**Variable frequency drive for 18.5 kW motors, with built-in mains filter**

**Who and why**
- Panel builders fit speed control to pumps, fans and conveyors. They want one unit that needs no separate filter and replaces units on an existing drilling.

**Electrical duty**
- Three-phase mains, 380 to 460 V, 50/60 Hz, earthed star.
- Motor current 39 A continuous, 1.5 times that for 60 s.
- Connection for the customer's brake resistor.
- Conducted emission to IEC 61800-3, category C3; safety to IEC 61800-5-1.

**Fitting and room**
- Hangs upright on four M5 screws at 160 x 296 mm.
- At most 200 wide, 370 high and 215 mm deep.
- At most 8.5 kg, so that one person can hang it.

**Surroundings and life**
- Cabinet air -10 to 50 °C, some dust; IP20.
- 40,000 h at full load in 40 °C air, except for parts that the user can exchange.

**Wiring and use**
- Power conductors up to 16 mm², from below; each bears a 100 N pull.
- No finger reaches live power terminals, even with the wiring area open.
- Speed is set and read at the front. Start and stop controls can be sealed off, while the speed stays adjustable.
- Also obeys wired signals and an RS-485 link.
- Parts with a shorter life are exchanged without tools, with the drive on the wall.

**Business**
- 20,000 a year.
- Works cost aim: 380 euros. Steel tooling is acceptable where it pays back in two years.

**Our shop**
- A power electronics maker with board assembly, coil winding, a test field and final assembly. Regular suppliers cover plastics, castings, extrusions, sheet metal, machining, rubber, plating and catalogue components.

## Design

Sizes are in mm. Depth d is measured out from the wall, height h from the middle of the housing.

**What the duty asks**

The overload peak is 39 x 1.5 x 1.414 = 83 A, so the inverter module is a 1200 V, 100 A type. I expect 330 W of loss in it and 110 W in the rectifier module. Mains current is about 55 A.

**Getting 440 W out of a shallow box**

1. *A closed air duct at the wall.* Two fans at the bottom blow through a heat sink and out at the top. The electronics sit in front of a plastic deck, which keeps most of the duct's dust off the boards.

2. *A skived sink.* The 6063 sink has 52 fins, 0.8 thick, 72.5 high and 150 long: 52 x 2 x 0.0725 x 0.150 = 1.13 m². An extrusion with gaps a tenth of the fin height and 1.5 fins has room for 19 fins, or 0.41 m². I estimate 0.07 K/W with 75 m³/h, so the base runs 440 x 0.07 = 31 K over the inlet, or 81 °C in 50 °C air.

3. *Two 60 mm fans.* The duct is 86.5 deep in front of the back plate. One 80 mm fan would cover under half of the sink's 164 width; two of 60 cover 121.

**Where the bus capacitors go**

4. *No reactor, larger capacitors.* The cost aim decides this: a reactor is a heavy lump of iron and copper. The price is ripple, which I estimate at 13.8 A per can on the stiffest 380 V mains.

5. *Cans in the duct, behind the fins.* Eight cans of 1200 µF, 450 V form four series pairs, 2400 µF in all. The air gains about 19 K in the fins, so it reaches them at 69 °C in 50 °C air. In 74 °C air a can should bear 4.6 x 1.2 x 1.35 x 1.9 = 14.2 A. Standing in front of the power board, the 90 long cans would reach d 197, and the filter above them beyond d 230, past the 215 limit.

**Three boards in depth**

6. *Filter in front of the power board.* The power board is 272 high and the filter board 107. End to end they need 379, over the 370 allowed. Stacked 25 apart, they fit a 310 high housing. Three brass pillars carry current back from filter to rectifier.

7. *Modules soldered into the power board.* Bus and motor current run in board copper, which saves a set of busbars and their fitting. The modules' screws are driven through 6.2 holes in the board. The driver board plugs on 8 in front of the power board, close to the gates. One of its eleven plugs brings it the brake transistor's collector. Without that line a shorted brake resistor or cable would go unseen, and could burst the inverter module and start a fire. With it, the transistor's driver trips once 0.25 mA has charged 100 pF to 9 V, after 100 x 9/0.25 = 3600 ns, and the transistor is off about 1 µs later. I ask for a module that bears a short for 8 µs.

8. *Copper links over the driver board.* Mains comes in at the bottom, but the filter lies at the top. Three tinned 10 x 2 bars bridge the way at 55/20 = 2.8 A/mm². At the 3.1 fixing hole this rises to 55/13.8 = 4.0 over a short length.

**Terminals that stay shut**

9. *Eight rising-cage terminals in one row.* A cage is 15.4 wide outside; with a 1.8 wall and play that gives a pitch of 18. Its opening of 11.4 x 7 takes 16 mm² in a ferrule. A screw anchors each bar in the glass-filled nylon block, so that a wire's pull stays off the solder.

10. *A clear guard that stays on for wiring.* Its 6.5 holes pass a screwdriver but no finger. A polycarbonate floor then covers four of the holes and carries the control wires.

**Housing, keypad and fan exchange**

11. *Three stacked mouldings on a steel back plate.* Folded steel of 1 mm would weigh about 1.9 kg against roughly 0.9 kg for the mouldings, and would need insulating liners. The rear housing is PC, because its deck lies on the hot sink; the other two are PC-ABS. Seams at d 103 and 143 let each level be fitted from the front.

12. *Dial and display in view, keys behind a door.* Mode, stop and run keys lie behind a hinged door, and an eye on the carrier stands through it for a seal wire. The escape key stays in reach. Wired signals and RS-485 enter at the control board, under their own cover.

13. *Fans on a drawer.* The fans' bearings wear out first. Two sprung clips hold the fan carrier in the bottom opening. Pinched, they release it and serve as its grip. A 150 harness loop lets it come out before its one plug is opened.

**Making 20,000 a year**

- Housings, covers, keypad pieces, terminal block and bobbin: injection moulded. Main walls are 2 to 2.5 thick, with 0.5° draft; side vents need slides in the tools.
- Back plate and earth plate: stamped and bent from 1.5 galvanised steel.
- Links, motor terminals, cages and earth saddles: stamped strip, tinned or zinc plated.
- Sink: skived, then milled, drilled and tapped.
- Pillars and short spacers: turned from hexagon brass.
- Gasket, wire floor, films and labels: die cut.
- Choke and flyback transformer: wound in-house.
- Bought: modules, capacitors, relays, fans, connectors, display, encoder, switches and fasteners.

**Building it from the wall outward**

1. Screw the sink into the back plate. Add the rear housing with its gasket, then spacers and earth plate.
2. Solder the power board complete, with modules, cans, transformer and terminal block.
3. Paste the modules, lower the board and tighten their screws through it. Plug on the driver board.
4. Fit the mains links, then the filter board. Tighten everything before soldering the links, so that they set without strain.
5. Add middle housing, terminal guard, wire floor and control board.
6. Add the keypad, its door and the front housing.
7. Plug in the fan harness, push in the fan carrier and slide on the covers. Test, then stick on the films.

**Check against the brief**

- Room: met, 180 x 330 x 191 against 200 x 370 x 215.
- Wall screws: met, 160 x 296.
- Mass: met by estimate. Adding up the pieces gives about 7.6 kg against 8.5. Weigh the first unit.
- 39 A and overload: sized for 39 A and 58.5 A; heating to be tested.
- 380 to 460 V mains: parts are rated for it; to be tested.
- -10 to 50 °C: to be tested. In 74 °C air, 5 K more than this limit gives, the cans' ripple margin is only 3 %. Measure the ripple on stiff 380 V mains before release; above 14.2 A it takes stronger cans or a reactor.
- 40,000 h: to be confirmed with the capacitor's maker, for 13.8 A in the 40 + 19 = 59 °C air at the cans. I estimate 56,000 h with the inlet at about 40 °C.
- IP20: met; the largest clear opening, for control wires, is 12 deep against the 12.5 ball.
- Some dust: not shown. The fins stand only 2.4 apart; how fast they clog has to be tested.
- Finger safety: met at the power terminals, with 6.5 guard holes and 11 wire holes against a test finger of 12.
- 16 mm² conductors: met; the ferrule is about 6.2 across, the block's mouth 7.5 x 7. The 100 N pull is to be tested.
- Brake resistor: two terminals are there, and this output has a short-circuit trip of its own. It takes 3.6 + 1 = 4.6 µs of the 8 that the module bears; to be tested with a shorted cable before release.
- Emission C3: to be tested. The filter's large earth capacitance needs a fixed earth and earthed-star mains.
- IEC 61800-5-1: to be tested.
- Front controls and sealing: met, by dial, display and the door with its seal eye.
- Wired signals and RS-485: terminals and socket are there; that the drive obeys them is to be tested.
- Fan exchange without tools: met; the carrier is exchanged with both fans.
- Cost: not costed. The sum against 380 euros, and the tools' payback within two years, must be worked out before tools are ordered. Leaving out the reactor, soldering the modules and using snap-fitted mouldings serve it.

design.py (build123d, millimetres) builds the pieces and their assembly, and ends with product, the parts list, where each made piece names the folder of its shop programs. Its other words: bodies: what moves as one, the first standing still; joins: how the copies of a body hold; joints: a tree, each at 0 in the pose drawn; after: joints that move first; holds_by: the pair that keeps a setting, or hand, or load; stops: copies that meet at the end of a range; order: each copy with the way it comes from, and how far; show: about six seconds of the product at work; stands: false if it is held, hung or bolted down; mounted: what a wall, door or bench holds; comes_out: pulls right out; in_place: wound, tied or threaded where it sits; limbs: a latch, tab or flap that bends as part of its piece; yearly: how many are made in a year; spec: the ratings, loads, sizes and flows of such a product; drives: what moves each axis; tools: tool points with their payload; harnesses: wires and cables with their ends, holds and runs, cut to length. Part 1 of 4:

FILE: design.py
"""Variable frequency drive, 18.5 kW, 380-460 V, with mains filter.

Pieces are drawn lying on their backs: X to the right, Y up the drive (h, from the middle of the housing),
Z out from the wall (d). Keypad pieces have their origin where the dial's axis meets the carrier's face.
"""
from functools import cache
from math import cos, radians, sin, tan

from build123d import *


# Housing
HALF_W, HALF_H, TRAY_H = 90, 155, 20
MID = TRAY_H + HALF_H
STEP_D, REAR_D, SHELF_D, FACE_D = 88, 103, 143, 190
WALL, THIN, DRAFT, SHUT_OFF, SEAM = 2.5, 2, 0.5, 3, 0.5
SNUG, CLOSE, PLAY, EASY = 0.05, 0.1, 0.2, 0.3  # clearances
DECK_D = STEP_D + WALL
FRONT_NOTCH, DUCT_NOTCH = (75.3, 142, 4), (72.7, 131.2, 6.5)  # half the top, half the side, radius
NOTCH_LEAN, CORNER_R, EDGE_R = 5, 2, 1
DUCT_INSET, INSIDE_R, POCKET_R, ROOT_R, SMALL_R = 2.8, 1.8, 1.3, 0.8, 0.5
LIP_H, LIP_INSET, REBATE_INSET = 2.5, 1.35, 1.2
FAR, THROUGH = 200, 4  # how far cutters reach: past everything, through one wall
M3_HOLE, M4_HOLE, M5_HOLE, CLINCH_HOLE = 3.4, 4.5, 5.5, 6.4  # the last for M5 clinch nuts

# Screws in plastic
SMALL_BOSS, SMALL_PILOT = 4.8, 1.75  # tapping screws 2.2
BOSS, PILOT = 6.5, 2.3  # tapping screws 2.9
LARGE_BOSS, LARGE_PILOT, LARGE_HOLE = 7.5, 2.8, 4  # tapping screws 3.5
M3_BOSS, M3_INSERT, M3_INSERT_L = 8, 4, 5
M4_BOSS, M4_INSERT, M4_INSERT_L = 10, 5, 8

# Snap arms: a barb's land and ramp are multiples of its height
BARB, BARB_LAND, BARB_RAMP, BARB_TIP, BARB_INSET = 0.7, 0.7, 2.4, 0.4, 0.3

# Vents
VENT_L, VENT_W, VENT_PITCH, ROW_PITCH = 24, 3, 6.25, 30
VENT_ROWS = [ROW_PITCH * k for k in range(4, -5, -1)]
MIDDLE_VENTS = [112.7 + VENT_PITCH * k for k in range(5)]
FRONT_VENTS = [150 + VENT_PITCH * k for k in range(6)]
NOTCH_VENT_H, NOTCH_VENT_L = 146.2, 6
TOP_VENTS = [-ROW_PITCH, 0, ROW_PITCH]
EXHAUST_ROWS, EXHAUST_SLOT, EXHAUST_R, EXHAUST_PITCH, EXHAUST_COUNT = (19, 54.5), (6, 29), 1.5, 9.9, 13

# Back plate
SHEET, BEND_R = 1.5, 1.5
HOLE_X, HOLE_H, WALL_SLOT, KEYHOLE, KEYHOLE_H = 80, 148, 6, 14, 139
LUG_X, LUG_H, LUG_GAP, CUTOUT_W, CUTOUT_H = 69, 127.5, 2.2, 72, 146
PLATE_H, RELIEF, NOTCH_R = 152, 3, 0.8
FLANGE_D, FLANGE_KNEE, FLANGE_END_D = 87, 48, 25  # side walls of the fins' duct, which slope down above the sink

# Heat sink and modules: 1.1 m2 of skived fins give off 440 W at 0.07 K/W, in 75 m3 of air an hour
SINK_X, SINK_L, SINK_H, SINK_BASE = 82, 150, -30, 13
FIN_COUNT, FIN_T, FIN_H = 52, 0.8, 72.5
FIN_PITCH = (2 * SINK_X - FIN_T) / (FIN_COUNT - 1)
M4_TAP, M5_TAP = (4, 0.7, 8, 9.5), (5, 0.8, 10, 11.3)  # thread, pitch, depth tapped, depth drilled
SINK_SCREW_H, SINK_SCREW_D = (SINK_H - 55, SINK_H + 55), STEP_D - SINK_BASE / 2
PASTE, MODULE_H, MODULE_BASE, MODULE_LID, MODULE_GRID = 0.1, 17, 3, 13, 3.81
INVERTER, INVERTER_AT = (122, 62), (9.2, -55)  # module 17, holes at 110 x 50
RECTIFIER, RECTIFIER_AT = (107.5, 45), (-3 * MODULE_GRID, 6)
INVERTER_HOLES = [(x, y) for x in (-55, 55) for y in (-25, 25)]
RECTIFIER_HOLES = [(-46.5, 0), (46.5, 0)]
MODULE_SCREWS = [(x + u, h + v) for (x, h), fixings in ((INVERTER_AT, INVERTER_HOLES), (RECTIFIER_AT, RECTIFIER_HOLES)) for u, v in fixings]
BARRIER_X, BARRIER_H, BAFFLE_X = (-67, 72), (-87.5, 30), 88.8

# Power and filter boards
POWER_T, SIGNAL_T, SHORT_SPACER, LONG_SPACER, LONG_STUD = 2, 1.6, PASTE + MODULE_H, 25, 8
SPACER_AF, SHOULDER_D, SHOULDER_L, STUD, STUD_RELIEF, SPACER_TAP = 8, 6, 2.1, 7.5, (3, 2), (4, 0.7, 8, 10)
POWER_D = STEP_D + PASTE + MODULE_H
POWER_TOP = POWER_D + POWER_T
FILTER_D = POWER_TOP + LONG_SPACER
FILTER_TOP = FILTER_D + POWER_T
BOARD_X, POWER_H, FILTER_H, POST_X = (-84, 84), (-138, 134), (31, 138), 78
POLE_PITCH, POLE_H, LINK_H, PILLAR_H = 18, -126, 45, 40
POLES = [POLE_PITCH * (k - 3.5) for k in range(8)]  # L1, L2, L3, PA, PB, U, V, W
LOW_SPACERS, HIGH_SPACERS, TOP_POSTS, BLOCK_POSTS = ([(-POST_X, h), (POST_X, h)] for h in (-98, 38, 124, POLE_H))
DECK_SCREWS, DECK_WASHER = [(x, h) for x in (-60, 60) for _, h in (LOW_SPACERS[0], HIGH_SPACERS[0])], (4.3, 9, 0.8)  # they clamp the housing to the sink; ISO 7089 M4
BOARD_RESTS = [(-2 * POLE_PITCH, POLE_H), (2 * POLE_PITCH, POLE_H)]
REST_D, REST_CORE, SPACER_SEAT = 7, 4, 12
LINK_ENDS = [(x, LINK_H) for x in POLES[:3]]
PILLARS, PILLAR_AF, PILLAR_CHAMFER = [(20 * k, PILLAR_H) for k in range(3)], 10, 0.2
# The drive has no reactor: on the stiffest 380 V mains a can carries 13.8 A of ripple. It bears 4.6 A x 1.2 (300 Hz) x 1.35 (blown) x 2.2 = 16.4 A
# in air of 60 C behind the fins, and x 1.9 = 14.2 A in 74 C, 5 K more than the hottest inlet gives.
CAP_D, CAP_L, CAP_PITCH, CAP_H, COLLAR_D = 35, 90, 38, 68, 102
COLLAR, COLLAR_BORE = CAP_D + 5.6, CAP_D + 1.8  # snap-in cans are up to 1 over their size
GASKET_T, GASKET_BORE, GASKET_RIM = 2, CAP_D - 0.5, 3
CAPS = [(CAP_PITCH * (k - 1.5), CAP_H + CAP_PITCH * row) for row in range(2) for k in range(4)]
RELAY_AT, SNUBBER_AT, TRANSFORMER_AT, RIBBON_AT = (-1.5, 5.5), (-46, 23), (55, 6), (78, -20)
RESISTORS = [(-42, h) for h in (46, CAP_H + CAP_PITCH / 2)]
BOARD_HOLE, PILLAR_HOLE, SPACER_LAND, BAR_LAND = 4.3, 5.3, 9.5, 12
FUSE_AT, FUSE, FUSE_CAP, FUSE_AXIS = (57, 53.5), (6.3, 32), (6.8, 6.5), 5
CHARGE_LAMP_AT, CHARGE_PIPE_L, PIPE_HEAD = (-79, -60), 30, (4, 1)
TOOL_HOLE, TOOL_RIM = 6.2, 3  # a screwdriver reaches the modules' screws through the power board, where every layer stands back
FAN_HEADERS = [(-64, -111), (-48, -111)]
CHOKE_AT = (0, CAP_H + CAP_PITCH / 2)  # over a post of its own, between four cans
FILTER_CAPS = [(x, 90 + 19 * k) for x in (-53, 53) for k in range(3)]
VARISTORS, VARISTOR, EARTH_CAP_AT, EARTH_CAP = [(-54, 54), (-31, 54), (-54, 64)], (22, 7), (-77, 58), (11, 18, 18.5)
# The motor cable's earth current comes back by the return capacitor; the damper beside it keeps the choke from ringing with it.
RETURN_CAP_AT, DAMPER_CAP_AT, DAMPER_RESISTOR_AT = (66, 52), (61, 70), (78.5, 99)
RETURN_CAP, DAMPER_CAP, DAMPER_RESISTOR = (32, 14, 28), (41.5, 20, 40), (9, 35, 9)
RIBBON_WAYS, KEYPAD_WAYS, HEADER_GRID = 14, 16, 2.54
RIBBON_X, RIBBON_NOTCH, FENCE_X = 85, (3, 21), (71, 72.8)  # the power ribbon rises along the right wall, behind a fence
RIBBON_HEADER, KEYPAD_HEADER, SHROUD, SHROUD_DEEP, SHROUD_KEY = (9, 25.4, 9), (28, 9, 9), 1.3, 6.5, 4.5  # box headers, IEC 60603-13
FAN_HEADER, FAN_HEADER_CELL, FAN_HEADER_RAMP = (13.8, 5.4, 12.8), (3.8, 9.6), (3.4, 1.4)  # Mini-Fit Jr., one row
RELAY, RESISTOR, SNUBBER, FILTER_CAP, SIGNAL_RELAY = (38, 33, 43), (60, 14, 14), (32, 25, 14), (32, 18, 28), (20, 10, 15)
HOOD_ROOM, HOOD_T = 0.8, 1.8  # the shelf rises over the relay

# Driver board: it plugs onto the power board, over the inverter
PHASES, FEET = dict(zip("UVW", (-1, 5, 11))), dict(zip("UVW", (1, 6, 11)))  # middle pins of the outputs and lower emitters on the module's grid
DRIVER_X, DRIVER_H, DRIVER_NOTCH = (-62, 67), (-92, -13), (33, -28)
STANDOFF_L, STANDOFF_D, STANDOFF_HOLE, STANDOFF_SHANK = 8, 5.6, 4.2, 1.5
DRIVER_D = POWER_TOP + STANDOFF_L
STANDOFFS = [(-56, -20), (-56, -84), (-5, -43), (62, -43.6), (58, -73.5)]
LOWER_PLUG_H, UPPER_PLUG_H, HEADER_BODY, SOCKET_BODY = -35, -79, 2.5, 5
DRIVER_PLUGS = {  # x, h, turn, and what the four pins carry
    "supply": (26, -17, 0, "+17V MINUS SOURCE PULSE"),
    "bus": (-58, -33, 270, "BUS_TAP - VCC -"),
    "link": (62, -62, 270, "HALT ANSWER ORDER LINK_RETURN"),
    "brake": (-25, UPPER_PLUG_H, 0, "COLLECTOR_B - - -"),  # by it the brake's driver sees a shorted resistor or cable
    "B": (-15.5, LOWER_PLUG_H, 270, "GATE_B EMITTER_B NTC NTC_RETURN"),
    **{f"{p}L": (INVERTER_AT[0] + MODULE_GRID * (k - 2.5), LOWER_PLUG_H, 270, f"GATE_{p}L EMITTER_{p}L SHUNT_{p}P SHUNT_{p}N") for p, k in FEET.items()},
    **{f"{p}H": (INVERTER_AT[0] + MODULE_GRID * (k - 2.5), UPPER_PLUG_H, 0, f"COLLECTOR_{p} GATE_{p}H EMITTER_{p}H EMITTER_{p}H") for p, k in PHASES.items()},
}

# Leads of soldered parts: diameter, places. The modules have standard cases, with pins placed to order on their grid
INVERTER_ROWS = {
    29: {"PLUS": range(-12, -9), "NTC": [-8], "NTC_RETURN": [-7], "GATE_B": [-6], "EMITTER_B": [-5], "MINUS": [-4, -3],
         **{name: ks for p, k in FEET.items() for name, ks in ((f"GATE_{p}L", [k - 3]), (f"EMITTER_{p}L", [k - 2]), (f"FOOT_{p}", range(k - 1, k + 2)))}},
    -29: {"BRAKE": range(-10, -7), **{name: ks for p, k in PHASES.items() for name, ks in ((f"GATE_{p}H", [k - 3]), (f"EMITTER_{p}H", [k - 2]), (p, range(k - 1, k + 2)))}},
}
RECTIFIER_ROWS = {20.5: {"S": range(4), "T": range(5, 9), "R": range(10, 14)}, -20.5: {"MINUS": range(-7, -3), "RECTIFIED": range(-1, 3)}}
INVERTER_PINS, RECTIFIER_PINS = ((1.2, [(MODULE_GRID * k, y) for y, row in rows.items() for ks in row.values() for k in ks]) for rows in (INVERTER_ROWS, RECTIFIER_ROWS))
CAP_PINS = 1.8, [(-5, 0), (5, 0)]  # snap-in terminals, for holes of 2 at 10
FUSE_PINS = 0.8, [(-20, 0), (20, 0)]
FILM_PINS = 0.8, [(-13.75, 0), (13.75, 0)]
EARTH_CAP_PINS = 0.8, [(0, 7.5), (0, -7.5)]
DAMPER_CAP_PINS = 1, [(-18.75, 0), (18.75, 0)]
DAMPER_RESISTOR_PINS = 0.8, [(0, 12.5), (0, -12.5)]
VARISTOR_PINS = 1, [(-5, 0), (5, 0)]
RESISTOR_PINS = 1, [(-22.5, 0), (22.5, 0)]
RELAY_PINS, RELAY_BLADES = (1.2, [(16, -5), (16, 5)]), [(-8, -10), (-8, 10)]  # the coil, and the contacts, which have the section of the bars
SIGNAL_RELAY_PINS = 0.8, [(-7.6, -3.8), (-7.6, 3.8), (2.5, -3.8), (7.6, -3.8), (5.1, 3.8)]
HEADER_POST = 0.8  # 0.64 square, for holes of 1
RIBBON_PINS = HEADER_POST, [(HEADER_GRID * (row - 0.5), HEADER_GRID * (k - RIBBON_WAYS // 4)) for k in range(RIBBON_WAYS // 2) for row in (1, 0)]
KEYPAD_PINS = HEADER_POST, [(HEADER_GRID * (k + 0.5 - KEYPAD_WAYS / 4), HEADER_GRID * (row - 0.5)) for k in range(KEYPAD_WAYS // 2) for row in range(2)]
PLUG_PINS = HEADER_POST, [(HEADER_GRID * (k - 1.5), 0) for k in range(4)]
FAN_PINS = 1.2, [(4.2 * k, 0) for k in (-1, 0, 1)]
JACK_PINS = 0.7, [(1.27 * (3.5 - k), 3.5 + HEADER_GRID * (k % 2)) for k in range(8)]  # RJ45 with its latch away from the board: contact 1 is at the right
JACK_PEGS = 3.05, [(side * 11.43 / 2, -2.85) for side in (-1, 1)]
JACK_TABS = 1.4, [(side * 15.5 / 2, 0.2) for side in (-1, 1)]
DISPLAY_PINS = 0.5, [(side * HEADER_GRID * (2.5 - k), side * 5.1) for side in (-1, 1) for k in range(6)]
ENCODER_PINS = 0.8, [(-2.5, -7.5), (0, -7.5), (2.5, -7.5), (-2.5, 7), (2.5, 7)]
ENCODER_LUGS = 2, [(-6.1, 0), (6.1, 0)]
SWITCH_PINS = 0.7, [(x, y) for x in (-3.25, 3.25) for y in (-2.25, 2.25)]
LAMP_PINS = 0.5, [(-1.27, 0), (1.27, 0)]
BOBBIN_GRID = dict(enumerate([(2 * HEADER_GRID * (k - 2), y) for y in (-12.7, 12.7) for k in range(5)], 1))
BOBBIN_NUMBERS = [pin for pin in BOBBIN_GRID if pin != 8]  # without pin 8 and its hole, the transformer fits one way round only
BOBBIN_PINS = 0.8, [BOBBIN_GRID[pin] for pin in BOBBIN_NUMBERS]
LEAD_ROOM, LEAD_L = 0.2, 3.2

# What the two ribbon cables carry, from pin 1
RIBBON_SIGNALS = "ENABLE TACHO2 STATUS TACHO1 COMMAND FANS GND GND +24V +24V GND GND GND BYPASS"
KEYPAD_SIGNALS = "+5V GND +5V DATA CLOCK LATCH MODE BLANK ENTER DIAL_A DIAL_B RUN STOP ESCAPE GND GND"

# Terminals and earth
BAR_W, BAR_T, BAR_END, BAR_LEG, BAR_SLOT = 10, 2, 8, 17, (11.7, 2.5)  # a bar's whole end is soldered in a plated slot
ANCHOR_Y, ANCHOR_HOLE = 9.3, 3.1  # a screw holds each bar in the block, and keeps the wire's pull off the solder
BLOCK_PEGS = [(POLE_PITCH * k, -3) for k in (-3, -1, 1, 3)]
PEG_D, PEG_L, PEG_SLOT = 4.05, 2.6, (5, 4)  # tight in the board along the wires, free across them
BLOCK_X, BLOCK_Y, BLOCK_TOP, BLOCK_EAR = 73.2, (-11, 13), 32, 3
SEAT, PIN_L, LINK_LEG = 13, POWER_T + 2, LINK_H - POLE_H - BAR_T / 2
JOGGLE, JOGGLE_Y = 5, 18  # the mains links step up at 45 degrees, over the driver board
BAR_TOP = POWER_TOP + SEAT + BAR_T
LINK_RISE = FILTER_D - BAR_TOP - JOGGLE
CAGE_W, CAGE_OPENING, CAGE_L, CAGE_T, CAGE_R, CAGE_SCREW_L = 11.4, 7, 11, 2, 1, 12  # inside; for 6 to 25 mm2, or 16 in a ferrule
CAGE_APRON, APRON_NOTCH = (6.8, CAGE_OPENING + SEAM), 9  # its width and drop, and its way past the board
TERMINAL_FEET = [(x, POLE_H + BAR_LEG + BAR_T / 2) for x in POLES[3:]]
CLAMP, CLAMP_T, CLAMP_R, CLAMP_HOLE, WAVE = 13, 1.5, 1.5, 5.3, 0.5
CLAMP_SPAN, CLAMP_LEG, CLAMP_BEND, CLAMP_SLOT = 19, (7, 8), 1, (3, 7.6)  # between the legs' middles; their width and length
WAVES, CONICAL = ((3.2, 7), (4.3, 9), (5.3, 10)), (5.3, 11, 1.2)  # DIN 137 M3 to M5, DIN 6796 M5
WIRE_HOLE, WIRE_D, WIRE_MOUTH = 11, 117.5, 7.5
GUARD_X, GUARD_Y, GUARD_T, GUARD_HOLE = 87, (-12, 13.7), 2.4, 6.5  # a screwdriver passes, a finger doesn't
GUARD_APRON, GUARD_SNAPS = (71.5, -26), (-POLE_PITCH, POLE_PITCH)  # it reaches the bottom wall
GUARD_ARM, GUARD_SKIRT = (8, 1.5, 1.1), (1.4, 12)  # width, thickness and barb; thickness and height
FLOOR_T, FLOOR_SCREW, FLOOR_BOSS, FLOOR_HOLE = 1, (POLES[6], -19), 6.5, 4.5
SLEEVE_FROM, SLEEVE_L, SLEEVE_T = 25, 140, 0.5
TRAY_X, TRAY_D, TRAY_RIM, TRAY_GAP = 72.2, (96.5, 108), 1.2, 1
EARTH_D, EARTH_H, EARTH_TOP, EARTH_R, TIE_X, TIE_HOLE = 106, -164, -HALF_H - 1, 1, 62.7, 11
TIES = [(-TIE_X, EARTH_H), (TIE_X, EARTH_H)]
TONGUE_W, TONGUE_H, TRAY_HOLE = 40, (-147.5, -91.5), 7
EARTH_SCREWS, TRAY_SCREWS, BOND_SCREWS = ([(-x, h), (x, h)] for x, h in ((18, EARTH_H), (34, EARTH_H), (6, -98)))
CLAMP_SLOTS = [(x + side * CLAMP_SPAN / 2, h) for x, h in EARTH_SCREWS for side in (-1, 1)]
SINK_M5, SINK_M4 = ([(x, h - SINK_H) for x, h in places] for places in (MODULE_SCREWS, BOND_SCREWS + LOW_SPACERS + HIGH_SPACERS + DECK_SCREWS))

# Choke and transformer
RING, RING_H, BUILD, SECTOR, CHOKE_BASE, CHOKE_BASE_R = (20, 30), 20, 4, 85, 2.5, 36
WIRE_BEND, SADDLE_R, CHOKE_PHASES = 1.5, 31, (90, 210, 330)
RING_SEAT = CHOKE_BASE + BUILD + WIRE_BEND
CHOKE_WIRE, CHOKE_STRANDS, TAIL_R, TAIL_TURN, STRAND_TURN = 2.6, 3, RING[1] + BUILD / 2, 33, 6.5  # the wires' own ends go through base and board
TAILS = [end + STRAND_TURN * (k - CHOKE_STRANDS // 2) for end in (-TAIL_TURN, TAIL_TURN) for k in range(CHOKE_STRANDS)]
CHOKE_PINS = CHOKE_WIRE + CLOSE, [(TAIL_R * cos(radians(a + b)), TAIL_R * sin(radians(a + b))) for a in CHOKE_PHASES for b in TAILS]
SPIDER_T, SPIDER_ARM, SPIDER_HUB, SPIDER_PIP_R = 3, (29, 7), 16, 11
ETD_W, ETD_HALF, ETD_LEG, ETD_WINDOW, ETD_WINDOW_H, ETD_AXIS, ETD_GAP = 29.8, 15.8, 9.5, 22.7, 11, 18, 0.7  # ETD 29
BOBBIN_BORE, BOBBIN_TUBE, BOBBIN_FLANGE, BOBBIN_L, COIL_L, COIL_MARGIN = 10, 12, 21.7, 21, 18.6, 1.5
# The primary's halves, of 55 turns each, lie inside and outside the 18 turns of the secondary and the 13 of the gate winding, for little leakage.
# The secondary is the touchable side: it is of triple-insulated wire, and three turns of tape lie over every winding.
COIL_BUILDS, TAPE = {"primary": 0.4, "secondary": 1.7, "gate": 0.4, "outer primary": 0.7}, 0.2
# Start and finish pins. All four are wound in one sense, clockwise seen from pins 1 to 5. The starts lie on the drain and on the two anodes,
# so they go positive together, and the rectifiers conduct only while the switch is off.
COIL_ENDS = {"primary": (4, 3), "secondary": (9, 7), "gate": (2, 1), "outer primary": (3, 5)}
WIRE_WAYS, WIRE_WAY, WIRE_WAY_TOP = [2 * HEADER_GRID * k for k in (-1, 0, 1)], 2.8, -3  # slots in the flanges, by which each lead leaves at its own layer
CORE_RIB, CORE_RIB_ROWS = (1.5, 4.6), 24.8
RAIL, BOBBIN_FOOT, BOBBIN_PIN_D, BOBBIN_PIN_L = (25, 3), 17.2, 0.85, 8

# Fans
FAN, FAN_L, FAN_HOLES, FAN_BORE, FAN_HUB, FAN_D, FAN_SEAT = 60, 38, 50, 57.5, 32, 44, -153.5
FAN_X = (-30.5, 30.5)
FAN_FLANGE, FAN_OPENING = (68.5, (9, 86.5)), (67, (11.5, 84.5))  # half the width, and from what depth to what
FAN_RIM, FAN_RIM_T, FAN_SCREW_HOLE = 8, 1.5, 5.2
CLIP_X, CLIP_T, CLIP_W, CLIP_H, CLIP_TAB = (60.8, 66.8), 1.8, 16, 12, 12
FAN_CATCH, FAN_BARB = 1.9, 1.1
FAN_STRUT, LEAD_STRUT, LEAD_GROOVE, LEAD_X, LEAD_TAB = (2.5, 3), 5, (3, 2.2), -20, 2  # a fan's lead lies in its wide strut, and leaves under a tab
FAN_PLUG, FAN_PLUG_X, FAN_PLUG_D, FAN_PLUG_ARM, FAN_PLUG_STOP = (14, 6.5, 20), -13, 79.3, (8, 1.6, 1.1), 1.1  # JST SM, 6-way
FAN_PLUG_WAYS, FAN_PLUG_PITCH, FAN_PLUG_CELL, FAN_PLUG_MOUTH = 6, 2.5, (3, 2), (6, 4.9, 17.7)
LEAD_WAY_X, LEAD_WAY_H = (-72, -40), (-119, -107.3)  # the deck's window, 1 clear of the two plugs and their latches
LOOM, LOOM_CLIP, LOOM_CLIP_X, LOOM_CLIP_ARM = 4.7, 4.2, 30, (6, 1.3, 0.6)  # across the fans' harness in its braid, and the clip that squeezes it
BRIDGE_AT, BRIDGE, BRIDGE_EYE = (-27, -124), (8, 4, 3.6), (4, 1.8)  # for a cable tie 2.5 wide
LOOP_FENCE_X, LOOP_FENCE_H, LOOP_FENCE_D = (24, 60), -118, 77
GRILLE_RINGS, GRILLE_PITCH, GRILLE_GAP, SPOKES = 3, 5.5, 4, (45, 135)

# Wiring: lengths are free lengths, from behind a plug or from a hold to the next; ways are places (x, h, d) that the fitter leads a run by
FAN_AMPS, CONTROL_AMPS, KEYPAD_AMPS, SIGNAL_AMPS = 0.25, 0.4, 0.2, 0.01
STRUT_LEAD_L, FAN_LEAD_L, FAN_LEAD_PITCH = 29, (58, 66), 1
FAN_LEAD_WAYS = [(-50, -122, 77), (-42, -140, 77.5)], [(8, -121, 76.5), (-8, -127, 76), (-24, -131, 76), (-28, -139, 78)]
BRANCH_L, LOOM_L, LOOM_END_L, LOOM_TURN_X = (50, 31), 150, 28, 54
BRANCH_WAYS = [(-62, -115, 77), (-56, -122, 82), (-42, -125, 83)], [(-43, -113, 77.5), (-37, -121, 81)]  # they keep clear of the fans and their leads
RIBBON_L, RIBBON_LOOP, KEYPAD_RIBBON_L, KEYPAD_LOOP = 82, 15, 100, 40  # each ribbon's length, and how far its loop reaches from its header
# The angles round the coil, from the board's side, at which a winding's start and finish leave it; their section in mm2; their current.
COIL_LEADS = {"primary": ((45, -5), 0.06, 0.2), "secondary": ((45, -45), 0.56, 1.8), "gate": ((-35, -85), 0.16, 0.25), "outer primary": ((3, 75), 0.06, 0.2)}
COIL_LEAD_LIFT, PIN_WRAP = 0.6, RAIL[1] + 1  # a lead's middle over its layer's bore; its height on the pin
BOBBIN_NETS = {1: "MINUS", 2: "WINDING", 3: "HALVES", 4: "DRAIN", 5: "FUSED", 7: "GND", 9: "SECONDARY"}

# Middle and front housings
HOUSING_SCREWS = [(x, h) for h in (-146, 146) for x in (-3 * POLE_PITCH, 3 * POLE_PITCH)]
SHELF_H, EAR_T, EAR_D, EAR_NECK, WEB_T = (-112, 28), 3, 8.5, 5.4, 1.8
EAR_RIB, SHELF_BOSS, SHELF_HOLE, PIP_D = ((6, 2.8), (6.8, 2)), 7.5, 5.5, 3
FRONT_SCREWS, EAR_W, EAR_END = [(-78, -104), (-78, -44), (2, -70), (2, -44)], 12, 4.5
TOP_SNAPS, SIDE_SNAP, SNAP_D, SNAP_W, SNAP_T, SNAP_BARB = (-62.2, 62.2), 35, MIDDLE_VENTS[2], 7, 1.4, 1.3
SNAP_REACH, GUARD_REACH = (root - SNAP_D - VENT_W / 2 + play for root, play in ((SHELF_D, PLAY), (POWER_TOP + BLOCK_TOP, EASY)))
RIB_X, RIB_H, RIB_T, RIB_DEEP = (-45, 0, 45), (0, 60, 105), 1.3, 4
BULKHEAD_H, BULKHEAD_T, PLUG_ROOM, COMB_GAP = -20, 1.8, 1.5, (12, 8)
BAY_X, BAY_H = 14.3, 25.4
COVER_H, COVER_KNEE, COVER_FOOT, COVER_R, RAIL_D = -37.3, 184, -45.6, 3.5, 155
COVER_BOW = [(-70, FACE_D), (-112.5, FACE_D - 0.65), (-HALF_H, FACE_D - 2.6)]
PRY_H, PRY_D, PRY_W = -125.6, 149, 1.5
POWER_RAILS, POWER_CLAWS, CLAW_W = (-87.1, 12), ((-58, -84, -130), (-58, -84)), 5
LEDGE, LEDGE_H, LEDGE_LEAD = 1.6, -138, 3
CLAW_THROAT, TOE_BEVEL, RAIL_FLARE = LEDGE + 0.7, 1, 1.2
LATCH_H, LATCH_W, LATCH_T, LATCH_BITE, LATCH_WINDOW = -100, 14, 3, 1, 17

# Keypad
KEYPAD = (54, -18.4, 186)
CARRIER_U, CARRIER_V, APRON_V, APRON_W = (-36.5, 35.6), (-54.8, 42.9), -70.6, -18
CARRIER_FOOT = SHELF_D - KEYPAD[2]
DOOR_U, DOOR_V, DOOR_BACK, DOOR_LOW, DOOR_FACE, DOOR_RIM = (-35.6, 35.5), (-54.4, 42.4), 2.7, 4.1, 4.7, 1.1
DOOR_R, DOOR_EDGE_R, SPINE_WEB, EMBOSS = 1.5, 0.6, 1.5, 0.3
HINGE_U, HINGE_W, HINGE_PIN, KNUCKLE, KNUCKLE_R, DOOR_SWING = -33.7, 2.2, 1.6, 1.6, 2, 139
HINGE_CONE, KNUCKLE_ARM, KNUCKLE_SLIT = 35, (12, 12), 1.2  # half the angle of the lower pin's tip; its knuckle's spring
DOOR_RIBS = [(20, 34.5), (2, -11), (-16.8, 11), (-29.4, 34.5), (-42, 34.5)]  # height, and where each ends
WINDOW_U, WINDOW_V = (-23.8, 24.4), (21.4, DOOR_V[1])
WINDOW_R, LENS_BEVEL, LAMP_NOTCH, LAMP_MARK_AT, LAMP_MARK = 0.6, 0.4, (5, 3.6, 1), (28.6, 30.3), 1.2
LENS_NICK = (4, 0.7, 0.6)
LENS_WALL, LENS_LEGS, LENS_LEG_W, LENS_SLIT, LENS_BARB, LENS_CATCH = 1.2, (26.3, 37), 3, 1, 0.4, 4
DISPLAY_AT, DISPLAY, DIGIT_PITCH, LAMP_AT, PIPE_D = (-0.5, 31.1), (30.6, 13), 6.9, (24.2, 30.8), 3
DIGITS_AT, DIGIT, DIGIT_SLANT, SEGMENT = (-1.6, 0.8), (3.4, 7), 8, 0.7
DOT_D, POINT_AT, DISPLAY_LAMPS = 0.9, (3, -2.8), [(12.4, 3.6), (12.4, -1.4)]
DIAL_D, DIAL_DISH, DIAL_HUB, DIAL_PUSH, KEY_PUSH = 23.4, 13.5, 9, 0.5, 0.25
DIAL_DIP, DIAL_BEVEL, GROOVES, GROOVE, GROOVE_DEEP, DIMPLE, DIMPLE_R = 0.9, 0.5, 8, (4, 0.9), 0.35, 1.1, 9.1
DIAL_SKIRT, DIAL_WALL, DIAL_SOCKET = DIAL_PUSH + SEAM, 1.5, 3.2
ESCAPE_AT, ESCAPE_D, KEY_R = (17, 12.4), 11.6, 0.6
DIAL_OPENING, ESCAPE_OPENING = (24.3, 26.2, 0.5), (ESCAPE_D + SEAM, 16.6, 1)  # bore, dish and its depth
LOBES, LOBE_R, WAIST_R, BLANK_BEVEL = [(21.5, -4.9), (20.1, -16.8)], 8, 12, 0.25
BLANK_BACK, BLANK_ARM, BLANK_FOOT, BLANK_SEAT = DOOR_FACE - 1.2, (3, 1.2, BARB), 0.8, 1.2
HIDDEN_KEYS, KEY_D = [(-19.2, 12.4), *LOBES], 8  # mode, stop, run
KEYS = [ESCAPE_AT, *HIDDEN_KEYS]
KEY_TOP, KEY_FLANGE = 2, (-3.4, -2.4)
KEY_STEM, KEY_WALL, KEY_CROWN, KEY_BRIM, TAPER = 2.4, 1.2, 1.5, 1, 0.1
SEAL_AT, SEAL_SLOT, SEAL_EYE, SEAL_HOLE = (31.9, -22.2), (4, 10), (3.4, 1.6), 1.4
FINGER_TAB, TAB_OUT, TAB_W, TAB_R = (30.2, 34.5), 1.3, (2.5, 4), 0.4
HOOK_WIDE, HOOK_T, HOOK_W, HOOK_SLIT, HOOK_BARB, HOOK_EASE = 6, 1.6, -10, 1.2, 0.9, 45
CREASE, CREASE_END = [(-30.3, DOOR_V[1] + 1), (-26.6, 4.5), (-21.6, -29.4)], 26
MODE_PAD, BADGE, LABEL_FIELD = ((-26.5, -12), (4.7, 20.6)), ((-24, 8.5), (-22.9, -16.7)), ((-30, 33.5), (-53.3, -31.5))
LABEL, LABELS, LABEL_T, LABEL_R = (19, 21), [(-13.1, -42.3), (6.3, -42.3)], 0.1, 1.8
KEYBOARD_W, KEYBOARD_U, KEYBOARD_V = -8, (-32, 31.5), (-24, 39.5)
KEYBOARD_SCREWS, WELLS, KEYBOARD_PLUG_AT = [(-28, 19), (28, 19), (7, -19)], [(-21.5, -12), (20.5, -42)], (-1, 17)
SHAFT_D, SHAFT_FLAT, SHAFT_TOP, SWITCH_H = 6, 4.5, 2.2, 4.3
CRUSH_RIB, CRUSH, CRUSH_TURNS, CRUSH_SPAN = 0.8, 0.2, (0, 180, 225, 270, 315), 3.4
ENCODER, SWITCH, KEYBOARD_HOLE, WELL_NOTCH, WELL_NOTCH_R = (12.4, 13.4), (6, 6), 2.4, 7, 3

# Control board and its cover
CONTROL_D, CONTROL_X, CONTROL_H = 145, (20.5, 86.5), (SHELF_H[0], 21.5)
CONTROL_TOP = CONTROL_D + SIGNAL_T
CONTROL_HOLE, WELL_D, WELL_BORE, JACK, STRIP_W = 3.2, 11.6, 8, (15.4, 16), 7.4
CONTROL_SCREWS, CONTROL_RESTS = [(81, 16), (26, -83), (81, -83)], [(43.5, -108), (81, -108)]
WELL_SCREWS = [(KEYPAD[0] + u, KEYPAD[1] + v) for u, v in WELLS]
KEYPAD_PLUG_AT = (KEYPAD[0] + KEYBOARD_PLUG_AT[0], KEYPAD[1] + KEYBOARD_PLUG_AT[1])
JACK_AT, SIGNAL_RELAY_AT = (33, -104), (64, -76)
LOGIC_STRIP, ANALOGUE_STRIP, RELAY_STRIP = ((62, -107.5), 8, 3.81, 8.5), ((52, -94.5), 4, 3.81, 14), ((73, -94.5), 3, 5.08, 17)  # place, ways, pitch, height
LID_X, LID_H, LID_RAIL_D = KEYPAD[0] + CARRIER_U[0], KEYPAD[1] + APRON_V - SEAM, 153
LID_BOW = [(-80, 168.5), (-117, 164.6), (-HALF_H, 159.7)]
LID_RAILS, LID_CLAWS = (LID_X + THIN, KEYPAD[0] + CARRIER_U[1] - THIN), (-93, -100, -107)
CONTROL_WAYS = [(24, 56), (63, 70)]  # for signal wires, and for the relay's
RELEASE_X, RELEASE_W, RELEASE_H, LID_SLOPE = 30, 8, -97, 6
PADLOCK_AT, PADLOCK, SHACKLE_AT, SHACKLE_R, SHACKLE_T = (29.5, -103.3, 165.8), (5, 3.4), (3.3, 3), 2.2, 1
TONGUE_D, TONGUE_CATCH, TONGUE_ROOT = (162.6, 164.8), -71.5, (RELEASE_H - 3, RELEASE_H + 2.5)
TONGUE_BARB, TONGUE_LAND, TONGUE_NOSE, CATCH_T = 0.9, 0.8, 1.9, 1.5

# Degrees by which the three catches bend to let go
HOOK_BEND, LATCH_BEND, TONGUE_BEND = 5, 3, 3

# Films
FILM_W, FILM_T, REAR_FILM, FRONT_FILM = 133.5, 0.25, (107, 142.5), (146, 186)
FILM_R, FILM_NOTCH = 1.5, (8, 2)
TRIANGLE, TRIANGLE_AT = 26, (114.6, 94.5)

CUT, KEEP = Mode.SUBTRACT, Mode.INTERSECT
ALL = (-FAR, FAR)
OVER = Rot(0, 180, 0)


def at(x=0, h=0, d=0, turn=0):
    """The place of a piece on the upright drive."""
    return Pos(x, -d, MID + h) * Rot(90, 0, 0) * Rot(0, 0, turn)


def on_keypad(u=0, v=0, w=0):
    return at(*KEYPAD) * Pos(u, v, w)


def lean(depth):
    """What the draft takes off a wall over that depth."""
    return abs(depth) * tan(radians(DRAFT))


def about(middle, size):
    return middle - size / 2, middle + size / 2


def grown(span, by):
    return span[0] - by, span[1] + by


def pad(xs, ys, zs, draft=0, r=0, mode=Mode.ADD):
    """A rectangle sketched at zs[0] and extruded to zs[1], narrowing by the draft."""
    with BuildSketch(Plane.XY.offset(zs[0])) as plan:
        with Locations((sum(xs) / 2, sum(ys) / 2)):
            Rectangle(abs(xs[1] - xs[0]), abs(ys[1] - ys[0]))
        if r:
            fillet(plan.vertices(), r)
    return extrude(plan.sketch, zs[1] - zs[0], taper=draft, mode=mode)


def pegs(places, diameter, zs, draft=0, mode=Mode.ADD):
    """Circles sketched at zs[0] and extruded to zs[1], narrowing by the draft."""
    with BuildSketch(Plane.XY.offset(zs[0])) as plan:
        with Locations(*places):
            Circle(diameter / 2)
    return extrude(plan.sketch, zs[1] - zs[0], taper=draft, mode=mode)


def holes(places, diameter, zs, draft=0):
    return pegs(places, diameter, zs, draft, CUT)


def pocket(xs, ys, zs, r=0, floor_r=ROOT_R):
    """A drafted cutter from zs[0] to its floor at zs[1], which is rounded all round."""
    with BuildPart() as cutter:
        pad(xs, ys, zs, DRAFT, r)
        fillet(cutter.edges().filter_by_position(Axis.Z, *about(zs[1], PLAY)), floor_r)
    return cutter.part


def round_root(part, z, radius=ROOT_R):
    """Blends the ribs or bosses that were added last into the face at z that they stand on."""
    fillet(part.edges(Select.LAST).filter_by_position(Axis.Z, *about(z, PLAY / 2)), radius)


def bosses(part, places, diameter, zs, radius=ROOT_R):
    pegs(places, diameter, zs, DRAFT)
    round_root(part, zs[0], radius)


def side_profile(corners, xs, mode=Mode.ADD):
    """A polygon of (y, z) corners, extruded along X."""
    with BuildSketch(Plane.YZ.offset(xs[0])) as side:
        Polygon(*corners, align=None)
    return extrude(side.sketch, xs[1] - xs[0], mode=mode)


def turned(corners, mode=Mode.ADD, place=(0, 0)):
    """A polygon of (radius, z) corners, revolved about an upright axis."""
    with BuildSketch(Plane((*place, 0), x_dir=(1, 0, 0), z_dir=(0, -1, 0))) as half:
        Polygon(*corners, align=None)
    return revolve(half.sketch, Axis((*place, 0), (0, 0, 1)), mode=mode)


def snap_arm(root, along, toward, length, wide, thick, barb, ease=0):
    """A drafted arm whose barb catches that length from the root; the root lies on the barb's side. A barb that is eased by an angle lets go when pulled."""
    along, toward = Vector(along), Vector(toward)
    back = barb * tan(radians(ease))
    nose = back + BARB_TIP + BARB_RAMP * barb
    with BuildSketch(Plane(root, x_dir=toward, z_dir=along)) as foot:
        Rectangle(thick, wide, align=(Align.MAX, Align.CENTER))
    extrude(foot.sketch, length + nose, taper=DRAFT)
    with BuildSketch(Plane(root, x_dir=along, z_dir=along.cross(toward))) as hook:
        Polygon((length - BARB_INSET * back / barb, -BARB_INSET), (length + back, barb), (length + back + BARB_LAND * barb, barb), (length + nose, -BARB_INSET), align=None)
    extrude(hook.sketch, wide / 2 - BARB_INSET, both=True)


@cache
def outline(notch, inset, d):
    """The housing's cross-section: a rectangle whose corners are notched for the wall screws."""
    top, side, radius = notch
    slope = tan(radians(NOTCH_LEAN))
    root = (top + (HALF_H - side - HALF_W * slope) * slope) / (1 - slope**2)
    quarter = [(HALF_W, side), (root, side + (HALF_W - root) * slope), (top, HALF_H)]
    half = quarter + [(-x, h) for x, h in reversed(quarter)]
    with BuildSketch(Plane.XY.offset(d)) as plan:
        Polygon(*half, *[(-x, -h) for x, h in half], align=None)
        if inset:
            offset(amount=-inset, kind=Kind.INTERSECTION)
        fillet(plan.vertices().sort_by(lambda v: abs(v.X) + abs(v.Y))[:4], radius + inset)
        fillet([v for v in plan.vertices() if abs(v.X) > HALF_W - inset - SNUG or abs(v.Y) > HALF_H - inset - SNUG], INSIDE_R if inset else CORNER_R)
    return plan.sketch


def hull(inset, ds, hs=ALL):
    """The drafted body in front of the rear seam, between two depths."""
    with BuildPart() as part:
        extrude(outline(FRONT_NOTCH, inset, REAR_D), ds[1] - REAR_D, taper=DRAFT)
        pad(ALL, hs, (ds[0], FAR), mode=KEEP)
    return part.part


def side_vents(side, rows, depths):
    """Cutters for the slots of one side wall, and of the notch above it."""
    with BuildSketch(Plane.YZ.offset(side * (HALF_W - THROUGH))) as slots:
        with Locations(*[(h, d) for h in rows for d in depths]):
            Rectangle(VENT_L, VENT_W)
    with BuildSketch(Plane.YZ.offset(side * (FRONT_NOTCH[0] - THROUGH))) as short_slots:
        with Locations(*[(NOTCH_VENT_H, d) for d in depths]):
            Rectangle(NOTCH_VENT_L, VENT_W)
    return [extrude(slots.sketch, side * (THROUGH + 1), mode=Mode.PRIVATE), extrude(short_slots.sketch, side * (HALF_W + THROUGH + 1 - FRONT_NOTCH[0]), taper=-2 * DRAFT, mode=Mode.PRIVATE)]


def top_slots(xs, depths, size, r=0):
    """Cutters for slots through the top wall."""
    with BuildSketch(Plane.XZ.offset(-HALF_H - 1)) as slots:
        with Locations(*[(x, d) for x in xs for d in depths]):
            RectangleRounded(*size, r) if r else Rectangle(*size)
    return [extrude(slots.sketch, THROUGH + 1, mode=Mode.PRIVATE)]


def tray_corners(inset, top):
    """The right side of the earth tray, which leans like the notches."""
    foot, low = TRAY_X - inset, inset - MID
    return (foot, low), (foot + (top - low) * tan(radians(NOTCH_LEAN)), top)


def tray_outline(inset, top, d):
    (foot, low), (head, _) = tray_corners(inset, top)
    with BuildSketch(Plane.XY.offset(d)) as plan:
        Polygon((-foot, low), (foot, low), (head, top), (-head, top), align=None)
    return plan.sketch


def brow(part, bow):
    """The edges between a cover's face and its side and bottom walls."""
    edges = part.faces().filter_by(lambda face: face.normal_at().Z > 0.9).edges()
    return [edge for edge in edges if edge not in edges.filter_by(Axis.X).filter_by_position(Axis.Y, bow[0][0] - 1, FAR)]

def bowed(bow, inset, xs):
    """A terminal cover's body, or the room in it: the hull under a face that bows back toward the bottom."""
    curve = [(h, d - inset) for h, d in bow]
    with BuildPart() as part:
        add(hull(inset, (SHELF_D + PLAY, FACE_D + 1)))
        with BuildSketch(Plane.YZ):
            with BuildLine():
                ThreePointArc(*curve)
                Polyline(curve[0], (0, curve[0][1]), (0, SHELF_D), (-HALF_H, SHELF_D), curve[2])
            make_face()
        extrude(amount=FAR, both=True, mode=KEEP)
        pad(grown(xs, -inset), ALL, (SHELF_D, FAR), DRAFT, mode=KEEP)
        if inset:
            fillet(brow(part, bow), ROOT_R)
    return part.part


def claws(rail, inward, heights, face, rail_d):
    """Ribs inside a cover whose toes run under the ledge of a rail. Their bevelled tips guide it on the wall, so that no throat drops into a gap of the ledge."""
    for h in heights:
        pad((rail - inward, rail + inward * CLAW_W), about(h, THIN), (face(h), rail_d - 2 * THIN - PLAY), DRAFT)
        pad((rail - 2 * inward, rail + inward * CLAW_THROAT), about(h, 2 * THIN), (rail_d - THIN - PLAY, rail_d + PLAY), mode=CUT)
        pad((rail - 2 * inward, rail + inward * EASY), about(h, 2 * THIN), (SHELF_D, rail_d), mode=CUT)
    with BuildSketch(Plane.XY.offset(rail_d)) as bevels:
        with Locations(*[(rail + inward * EASY, edge) for h in heights for edge in about(h, THIN)]):
            Rectangle(TOE_BEVEL, TOE_BEVEL, rotation=45)
    extrude(bevels.sketch, SHELF_D - rail_d, mode=CUT)


def ledge(rail, inward, hs, top, square=False):
    """A stretch of ledge whose ends are ramped, at the edge and underneath. Its upper end is square where a latch catches on it, or no claw passes."""
    (low, high), root, edge = hs, rail - inward, rail + inward * LEDGE
    first, last = low + LEDGE_LEAD, high - (THIN / 2 if square else LEDGE_LEAD)
    with BuildPart() as part:
        with BuildSketch(Plane.XY.offset(top - THIN)):
            Polygon(*[(root, low), (rail, low), (edge, first), (edge, high if square else last), (rail, high), (root, high)][::inward], align=None)
        extrude(amount=THIN)
        side_profile([(low, top), (low, top - THIN / 2), (first, top - THIN), (last, top - THIN), (high, top - THIN / 2), (high, top)], ALL, KEEP)
    return part.part


def rail_flare(rail, inward, end, zs):
    """A cutter that bevels the inside of a rail's end, so that claws find their way in."""
    with BuildPart() as cutter:
        with BuildSketch(Plane.XY.offset(zs[0])):
            Polygon(*[(rail - inward * RAIL_FLARE, end), (rail + inward * RAIL_FLARE, end), (rail + inward * RAIL_FLARE, end + 2 * LEDGE_LEAD)][::inward], align=None)
        extrude(amount=zs[1] - zs[0], taper=DRAFT)
    return cutter.part


def bent_strip(corners, thick, radius, wide, plane=Plane.YZ):
    """A strip whose middle follows the corners in that plane, bent to that inside radius."""
    with BuildSketch(plane) as side:
        with BuildLine():
            FilletPolyline(*corners, radius=radius + thick / 2)
        trace(line_width=thick)
    return extrude(side.sketch, wide / 2, both=True)


# ---------------------------------------------------------------- frame and housings


def make_back_plate():
    web, flange_h = SINK_X - BEND_R, LUG_H - RELIEF
    with BuildPart() as part:
        with BuildSketch() as plan:
            quarter = [(web, flange_h), (web - SHEET, flange_h), (web - SHEET, LUG_H), (HALF_W, LUG_H), (HALF_W, HALF_H), (LUG_X, HALF_H), (LUG_X, PLATE_H)]
            half = quarter + [(-x, h) for x, h in reversed(quarter)]
            Polygon(*half, *[(-x, -h) for x, h in half], align=None)
            for x in (-HOLE_X, HOLE_X):  # M5 wall screws at 160 x 296
                with Locations((x, KEYHOLE_H)):
                    Circle(KEYHOLE / 2, mode=CUT)
                SlotCenterPoint((x, (KEYHOLE_H + HOLE_H) / 2), (x, HOLE_H), WALL_SLOT, mode=CUT)
                SlotCenterPoint((x, -HALF_H), (x, -HOLE_H), WALL_SLOT, mode=CUT)
            fillet([v for v in plan.vertices() if abs(v.X) > HALF_W - SNUG or abs(v.Y) > HALF_H - SNUG], CORNER_R)
            fillet([v for v in plan.vertices() if abs(abs(v.X) - web + SHEET) < SNUG or abs(abs(v.Y) - PLATE_H) < SNUG], NOTCH_R)
        extrude(amount=SHEET)
        pad(about(0, CUTOUT_W), (CUTOUT_H, FAR), (0, SHEET), r=CORNER_R, mode=CUT)
        with BuildSketch(Plane.XZ):  # side flanges
            RectangleRounded(2 * (SINK_X + SHEET), 2 * FLANGE_D, BEND_R + SHEET, align=(Align.CENTER, Align.MIN))
            with Locations((0, SHEET)):
                RectangleRounded(2 * SINK_X, 2 * FLANGE_D, BEND_R, align=(Align.CENTER, Align.MIN), mode=CUT)
            Rectangle(FAR, 2 * FLANGE_D, mode=KEEP)
        extrude(amount=flange_h, both=True)
        side_profile([(FLANGE_KNEE, FLANGE_D), (flange_h, FLANGE_END_D), (flange_h, FLANGE_D)], ALL, CUT)
        with BuildSketch(Plane.YZ):
            with Locations(*[(h, SINK_SCREW_D) for h in SINK_SCREW_H]):
                Circle(M4_HOLE / 2)
        extrude(amount=HALF_W, both=True, mode=CUT)
    return part.part


def tapped_holes(plane, places, tap):
    thread, pitch, tapped, drilled = tap
    for diameter, depth in ((thread, tapped), (thread - pitch, drilled)):
        with BuildSketch(plane) as mouths:
            with Locations(*places):
                Circle(diameter / 2)
        extrude(mouths.sketch, -depth, mode=CUT)


def make_heat_sink():
    with BuildPart() as part:
        pad((-SINK_X, SINK_X), about(0, SINK_L), (0, -SINK_BASE))
        tapped_holes(Plane.XY, SINK_M5, M5_TAP)
        tapped_holes(Plane.XY, SINK_M4, M4_TAP)
        for side in (-1, 1):
            edge = Plane((side * SINK_X, 0, SINK_SCREW_D - STEP_D), x_dir=(0, 1, 0), z_dir=(side, 0, 0))
            tapped_holes(edge, [(h - SINK_H, 0) for h in SINK_SCREW_H], M4_TAP)
        with BuildSketch(Plane.XY.offset(-SINK_BASE)):
            with GridLocations(FIN_PITCH, 0, FIN_COUNT, 1):
                Rectangle(FIN_T, SINK_L)
        extrude(amount=-FIN_H)
    return part.part


def duct():
    with BuildPart() as room:
        extrude(outline(DUCT_NOTCH, DUCT_INSET, 0), STEP_D, taper=DRAFT)
        fillet(room.faces().sort_by(Axis.Z)[-1].edges(), ROOT_R)
    return room.part


def board_room():
    with BuildPart() as room:
        extrude(outline(FRONT_NOTCH, WALL, REAR_D + LIP_H), DECK_D - REAR_D - LIP_H, taper=DRAFT)
        fillet(room.faces().sort_by(Axis.Z)[0].edges(), ROOT_R)
    return room.part


def bridge_eye():
    """The way for a tie under its bridge, and the window in the deck through which it is moulded."""
    (x, h), (wide, high), flare = BRIDGE_AT, BRIDGE_EYE, (WALL + BRIDGE_EYE[1]) * tan(radians(SHUT_OFF))
    low, top = about(h, BRIDGE[1] + PLAY)
    with BuildPart() as room:
        pad(about(x, wide), ALL, (DECK_D, STEP_D - high), 2 * DRAFT)
        side_profile([(low, STEP_D - high), (top, STEP_D - high), (top + flare, DECK_D), (low - flare, DECK_D)], ALL, KEEP)
    return room.part


def make_rear_housing():
    posts, spacers, tray_floor = TOP_POSTS + BLOCK_POSTS + [CHOKE_AT], LOW_SPACERS + HIGH_SPACERS, TRAY_D[0] + THIN
    with BuildPart() as part:
        extrude(outline(DUCT_NOTCH, 0, REAR_D), -REAR_D, taper=DRAFT)
        extrude(outline(FRONT_NOTCH, 0, REAR_D), STEP_D - REAR_D, taper=DRAFT)
        # earth tray
        extrude(tray_outline(0, 1 - HALF_H, REAR_D), TRAY_D[0] - REAR_D, taper=DRAFT)
        extrude(tray_outline(0, -HALF_H - PLAY, REAR_D), TRAY_D[1] - REAR_D, taper=DRAFT)
        extrude(tray_outline(TRAY_RIM, PLAY - HALF_H, TRAY_D[1]), tray_floor - TRAY_D[1], taper=DRAFT, mode=CUT)
        bosses(part, TRAY_SCREWS, BOSS, (tray_floor, EARTH_D))
        holes(TRAY_SCREWS, PILOT, (EARTH_D, TRAY_D[0] + 1), DRAFT)
        holes(EARTH_SCREWS, TRAY_HOLE, (tray_floor, TRAY_D[0]))
        # air duct behind the deck, board room before it
        add(duct(), mode=CUT)
        add(hull(LIP_INSET, (REAR_D, REAR_D + LIP_H)))
        add(board_room(), mode=CUT)
        for sx in (-1, 1):
            for sh in (-1, 1):
                pad((sx * (LUG_X - LUG_GAP), sx * FAR), (sh * (LUG_H - LUG_GAP), sh * FAR), (0, SHEET), mode=CUT)
        # fan opening and its seat
        pad(about(0, 2 * FAN_OPENING[0]), (-HALF_H, THROUGH - HALF_H), FAN_OPENING[1], mode=CUT)
        pad(about(0, 2 * (FAN_FLANGE[0] + PLAY)), (-HALF_H, FAN_SEAT), grown(FAN_FLANGE[1], PLAY), mode=CUT)
        # baffles keep the air from passing outside the back plate's walls
        add([pad((side * (SINK_X + SHEET + PLAY), side * BAFFLE_X), about(h, WALL), (STEP_D, THIN), DRAFT, mode=Mode.PRIVATE) for side in (-1, 1) for h in about(SINK_H, SINK_L)])
        # flame barrier, and capacitor collars, which stiffen the deck under the choke's post
        pad(grown(BARRIER_X, THIN), grown(BARRIER_H, THIN), (DECK_D, REAR_D), DRAFT, CORNER_R + THIN)
        round_root(part, DECK_D)
        pad(BARRIER_X, BARRIER_H, (REAR_D, STEP_D), DRAFT, CORNER_R, CUT)
        add([pegs([place], COLLAR, (DECK_D, COLLAR_D), DRAFT, Mode.PRIVATE) for place in CAPS])
        holes(CAPS, COLLAR_BORE, (COLLAR_D, STEP_D), DRAFT)
        # posts for the power board and the middle housing
        bosses(part, posts, M4_BOSS, (DECK_D, POWER_D))
        holes(posts, M4_INSERT, (POWER_D, POWER_D - M4_INSERT_L))
        holes(posts, M4_HOLE, (POWER_D - M4_INSERT_L, DECK_D), 2 * DRAFT)
        bosses(part, BOARD_RESTS, REST_D, (DECK_D, POWER_D))
        holes(BOARD_RESTS, REST_CORE, (POWER_D, DECK_D), DRAFT)
        bosses(part, HOUSING_SCREWS, LARGE_BOSS, (DECK_D, REAR_D))
        for x, h in HOUSING_SCREWS:
            pad(about(x, RIB_T), (h, (HALF_H - THIN) * h / abs(h)), (DECK_D, REAR_D - 1), DRAFT)
        holes(HOUSING_SCREWS, LARGE_PILOT, (REAR_D, DECK_D), DRAFT)
        # ways through the deck for screws, spacers, earth tongue and fan plugs
        holes(DECK_SCREWS, M4_HOLE, (STEP_D, DECK_D))
        holes(spacers, SHOULDER_D + SEAM, (STEP_D, DECK_D))
        holes(spacers, SPACER_SEAT, (STEP_D + SHOULDER_L - CLOSE, DECK_D))
        pad(about(0, TONGUE_W + 3 * PLAY), grown(TONGUE_H, 2 * PLAY), (STEP_D, DECK_D), mode=CUT)
        pad(LEAD_WAY_X, LEAD_WAY_H, (STEP_D, DECK_D), r=CORNER_R, mode=CUT)
        # a bridge for the tie of the fans' harness, and a fence that keeps its slack from the sink and the fans' outlets
        add(pocket(*[about(middle, size) for middle, size in zip(BRIDGE_AT, BRIDGE)], (STEP_D, STEP_D - BRIDGE[2]), POCKET_R))
        add(bridge_eye(), mode=CUT)
        pad(LOOP_FENCE_X, about(LOOP_FENCE_H, WEB_T), (STEP_D, LOOP_FENCE_D), DRAFT, ROOT_R)
        round_root(part, STEP_D)
        add(top_slots([EXHAUST_PITCH * (k - EXHAUST_COUNT // 2) for k in range(EXHAUST_COUNT)], EXHAUST_ROWS, EXHAUST_SLOT, EXHAUST_R), mode=CUT)
    return part.part


def snap_places(wide, inset):
    """Plans of the three thickenings of the front housing's wall that carry its snap arms."""
    deep = WALL + SNAP_T + lean(FACE_D - REAR_D)
    return [(about(x, wide), (HALF_H - deep, HALF_H - inset)) for x in TOP_SNAPS] + [((HALF_W - deep, HALF_W - inset), about(SIDE_SNAP, wide))]


def round_relay(room, foot):
    """The spans of a box with that room round the precharge relay, from a depth up."""
    return *[about(middle, size + 2 * room) for middle, size in zip(RELAY_AT, RELAY)], (foot, POWER_TOP + RELAY[2] + room)


def hood_way():
    """What the front housing and the control carrier leave free for the relay's hood."""
    with BuildPart() as room:
        pad(*round_relay(HOOD_ROOM + HOOD_T + EASY, SHELF_D), DRAFT)
    return room.part
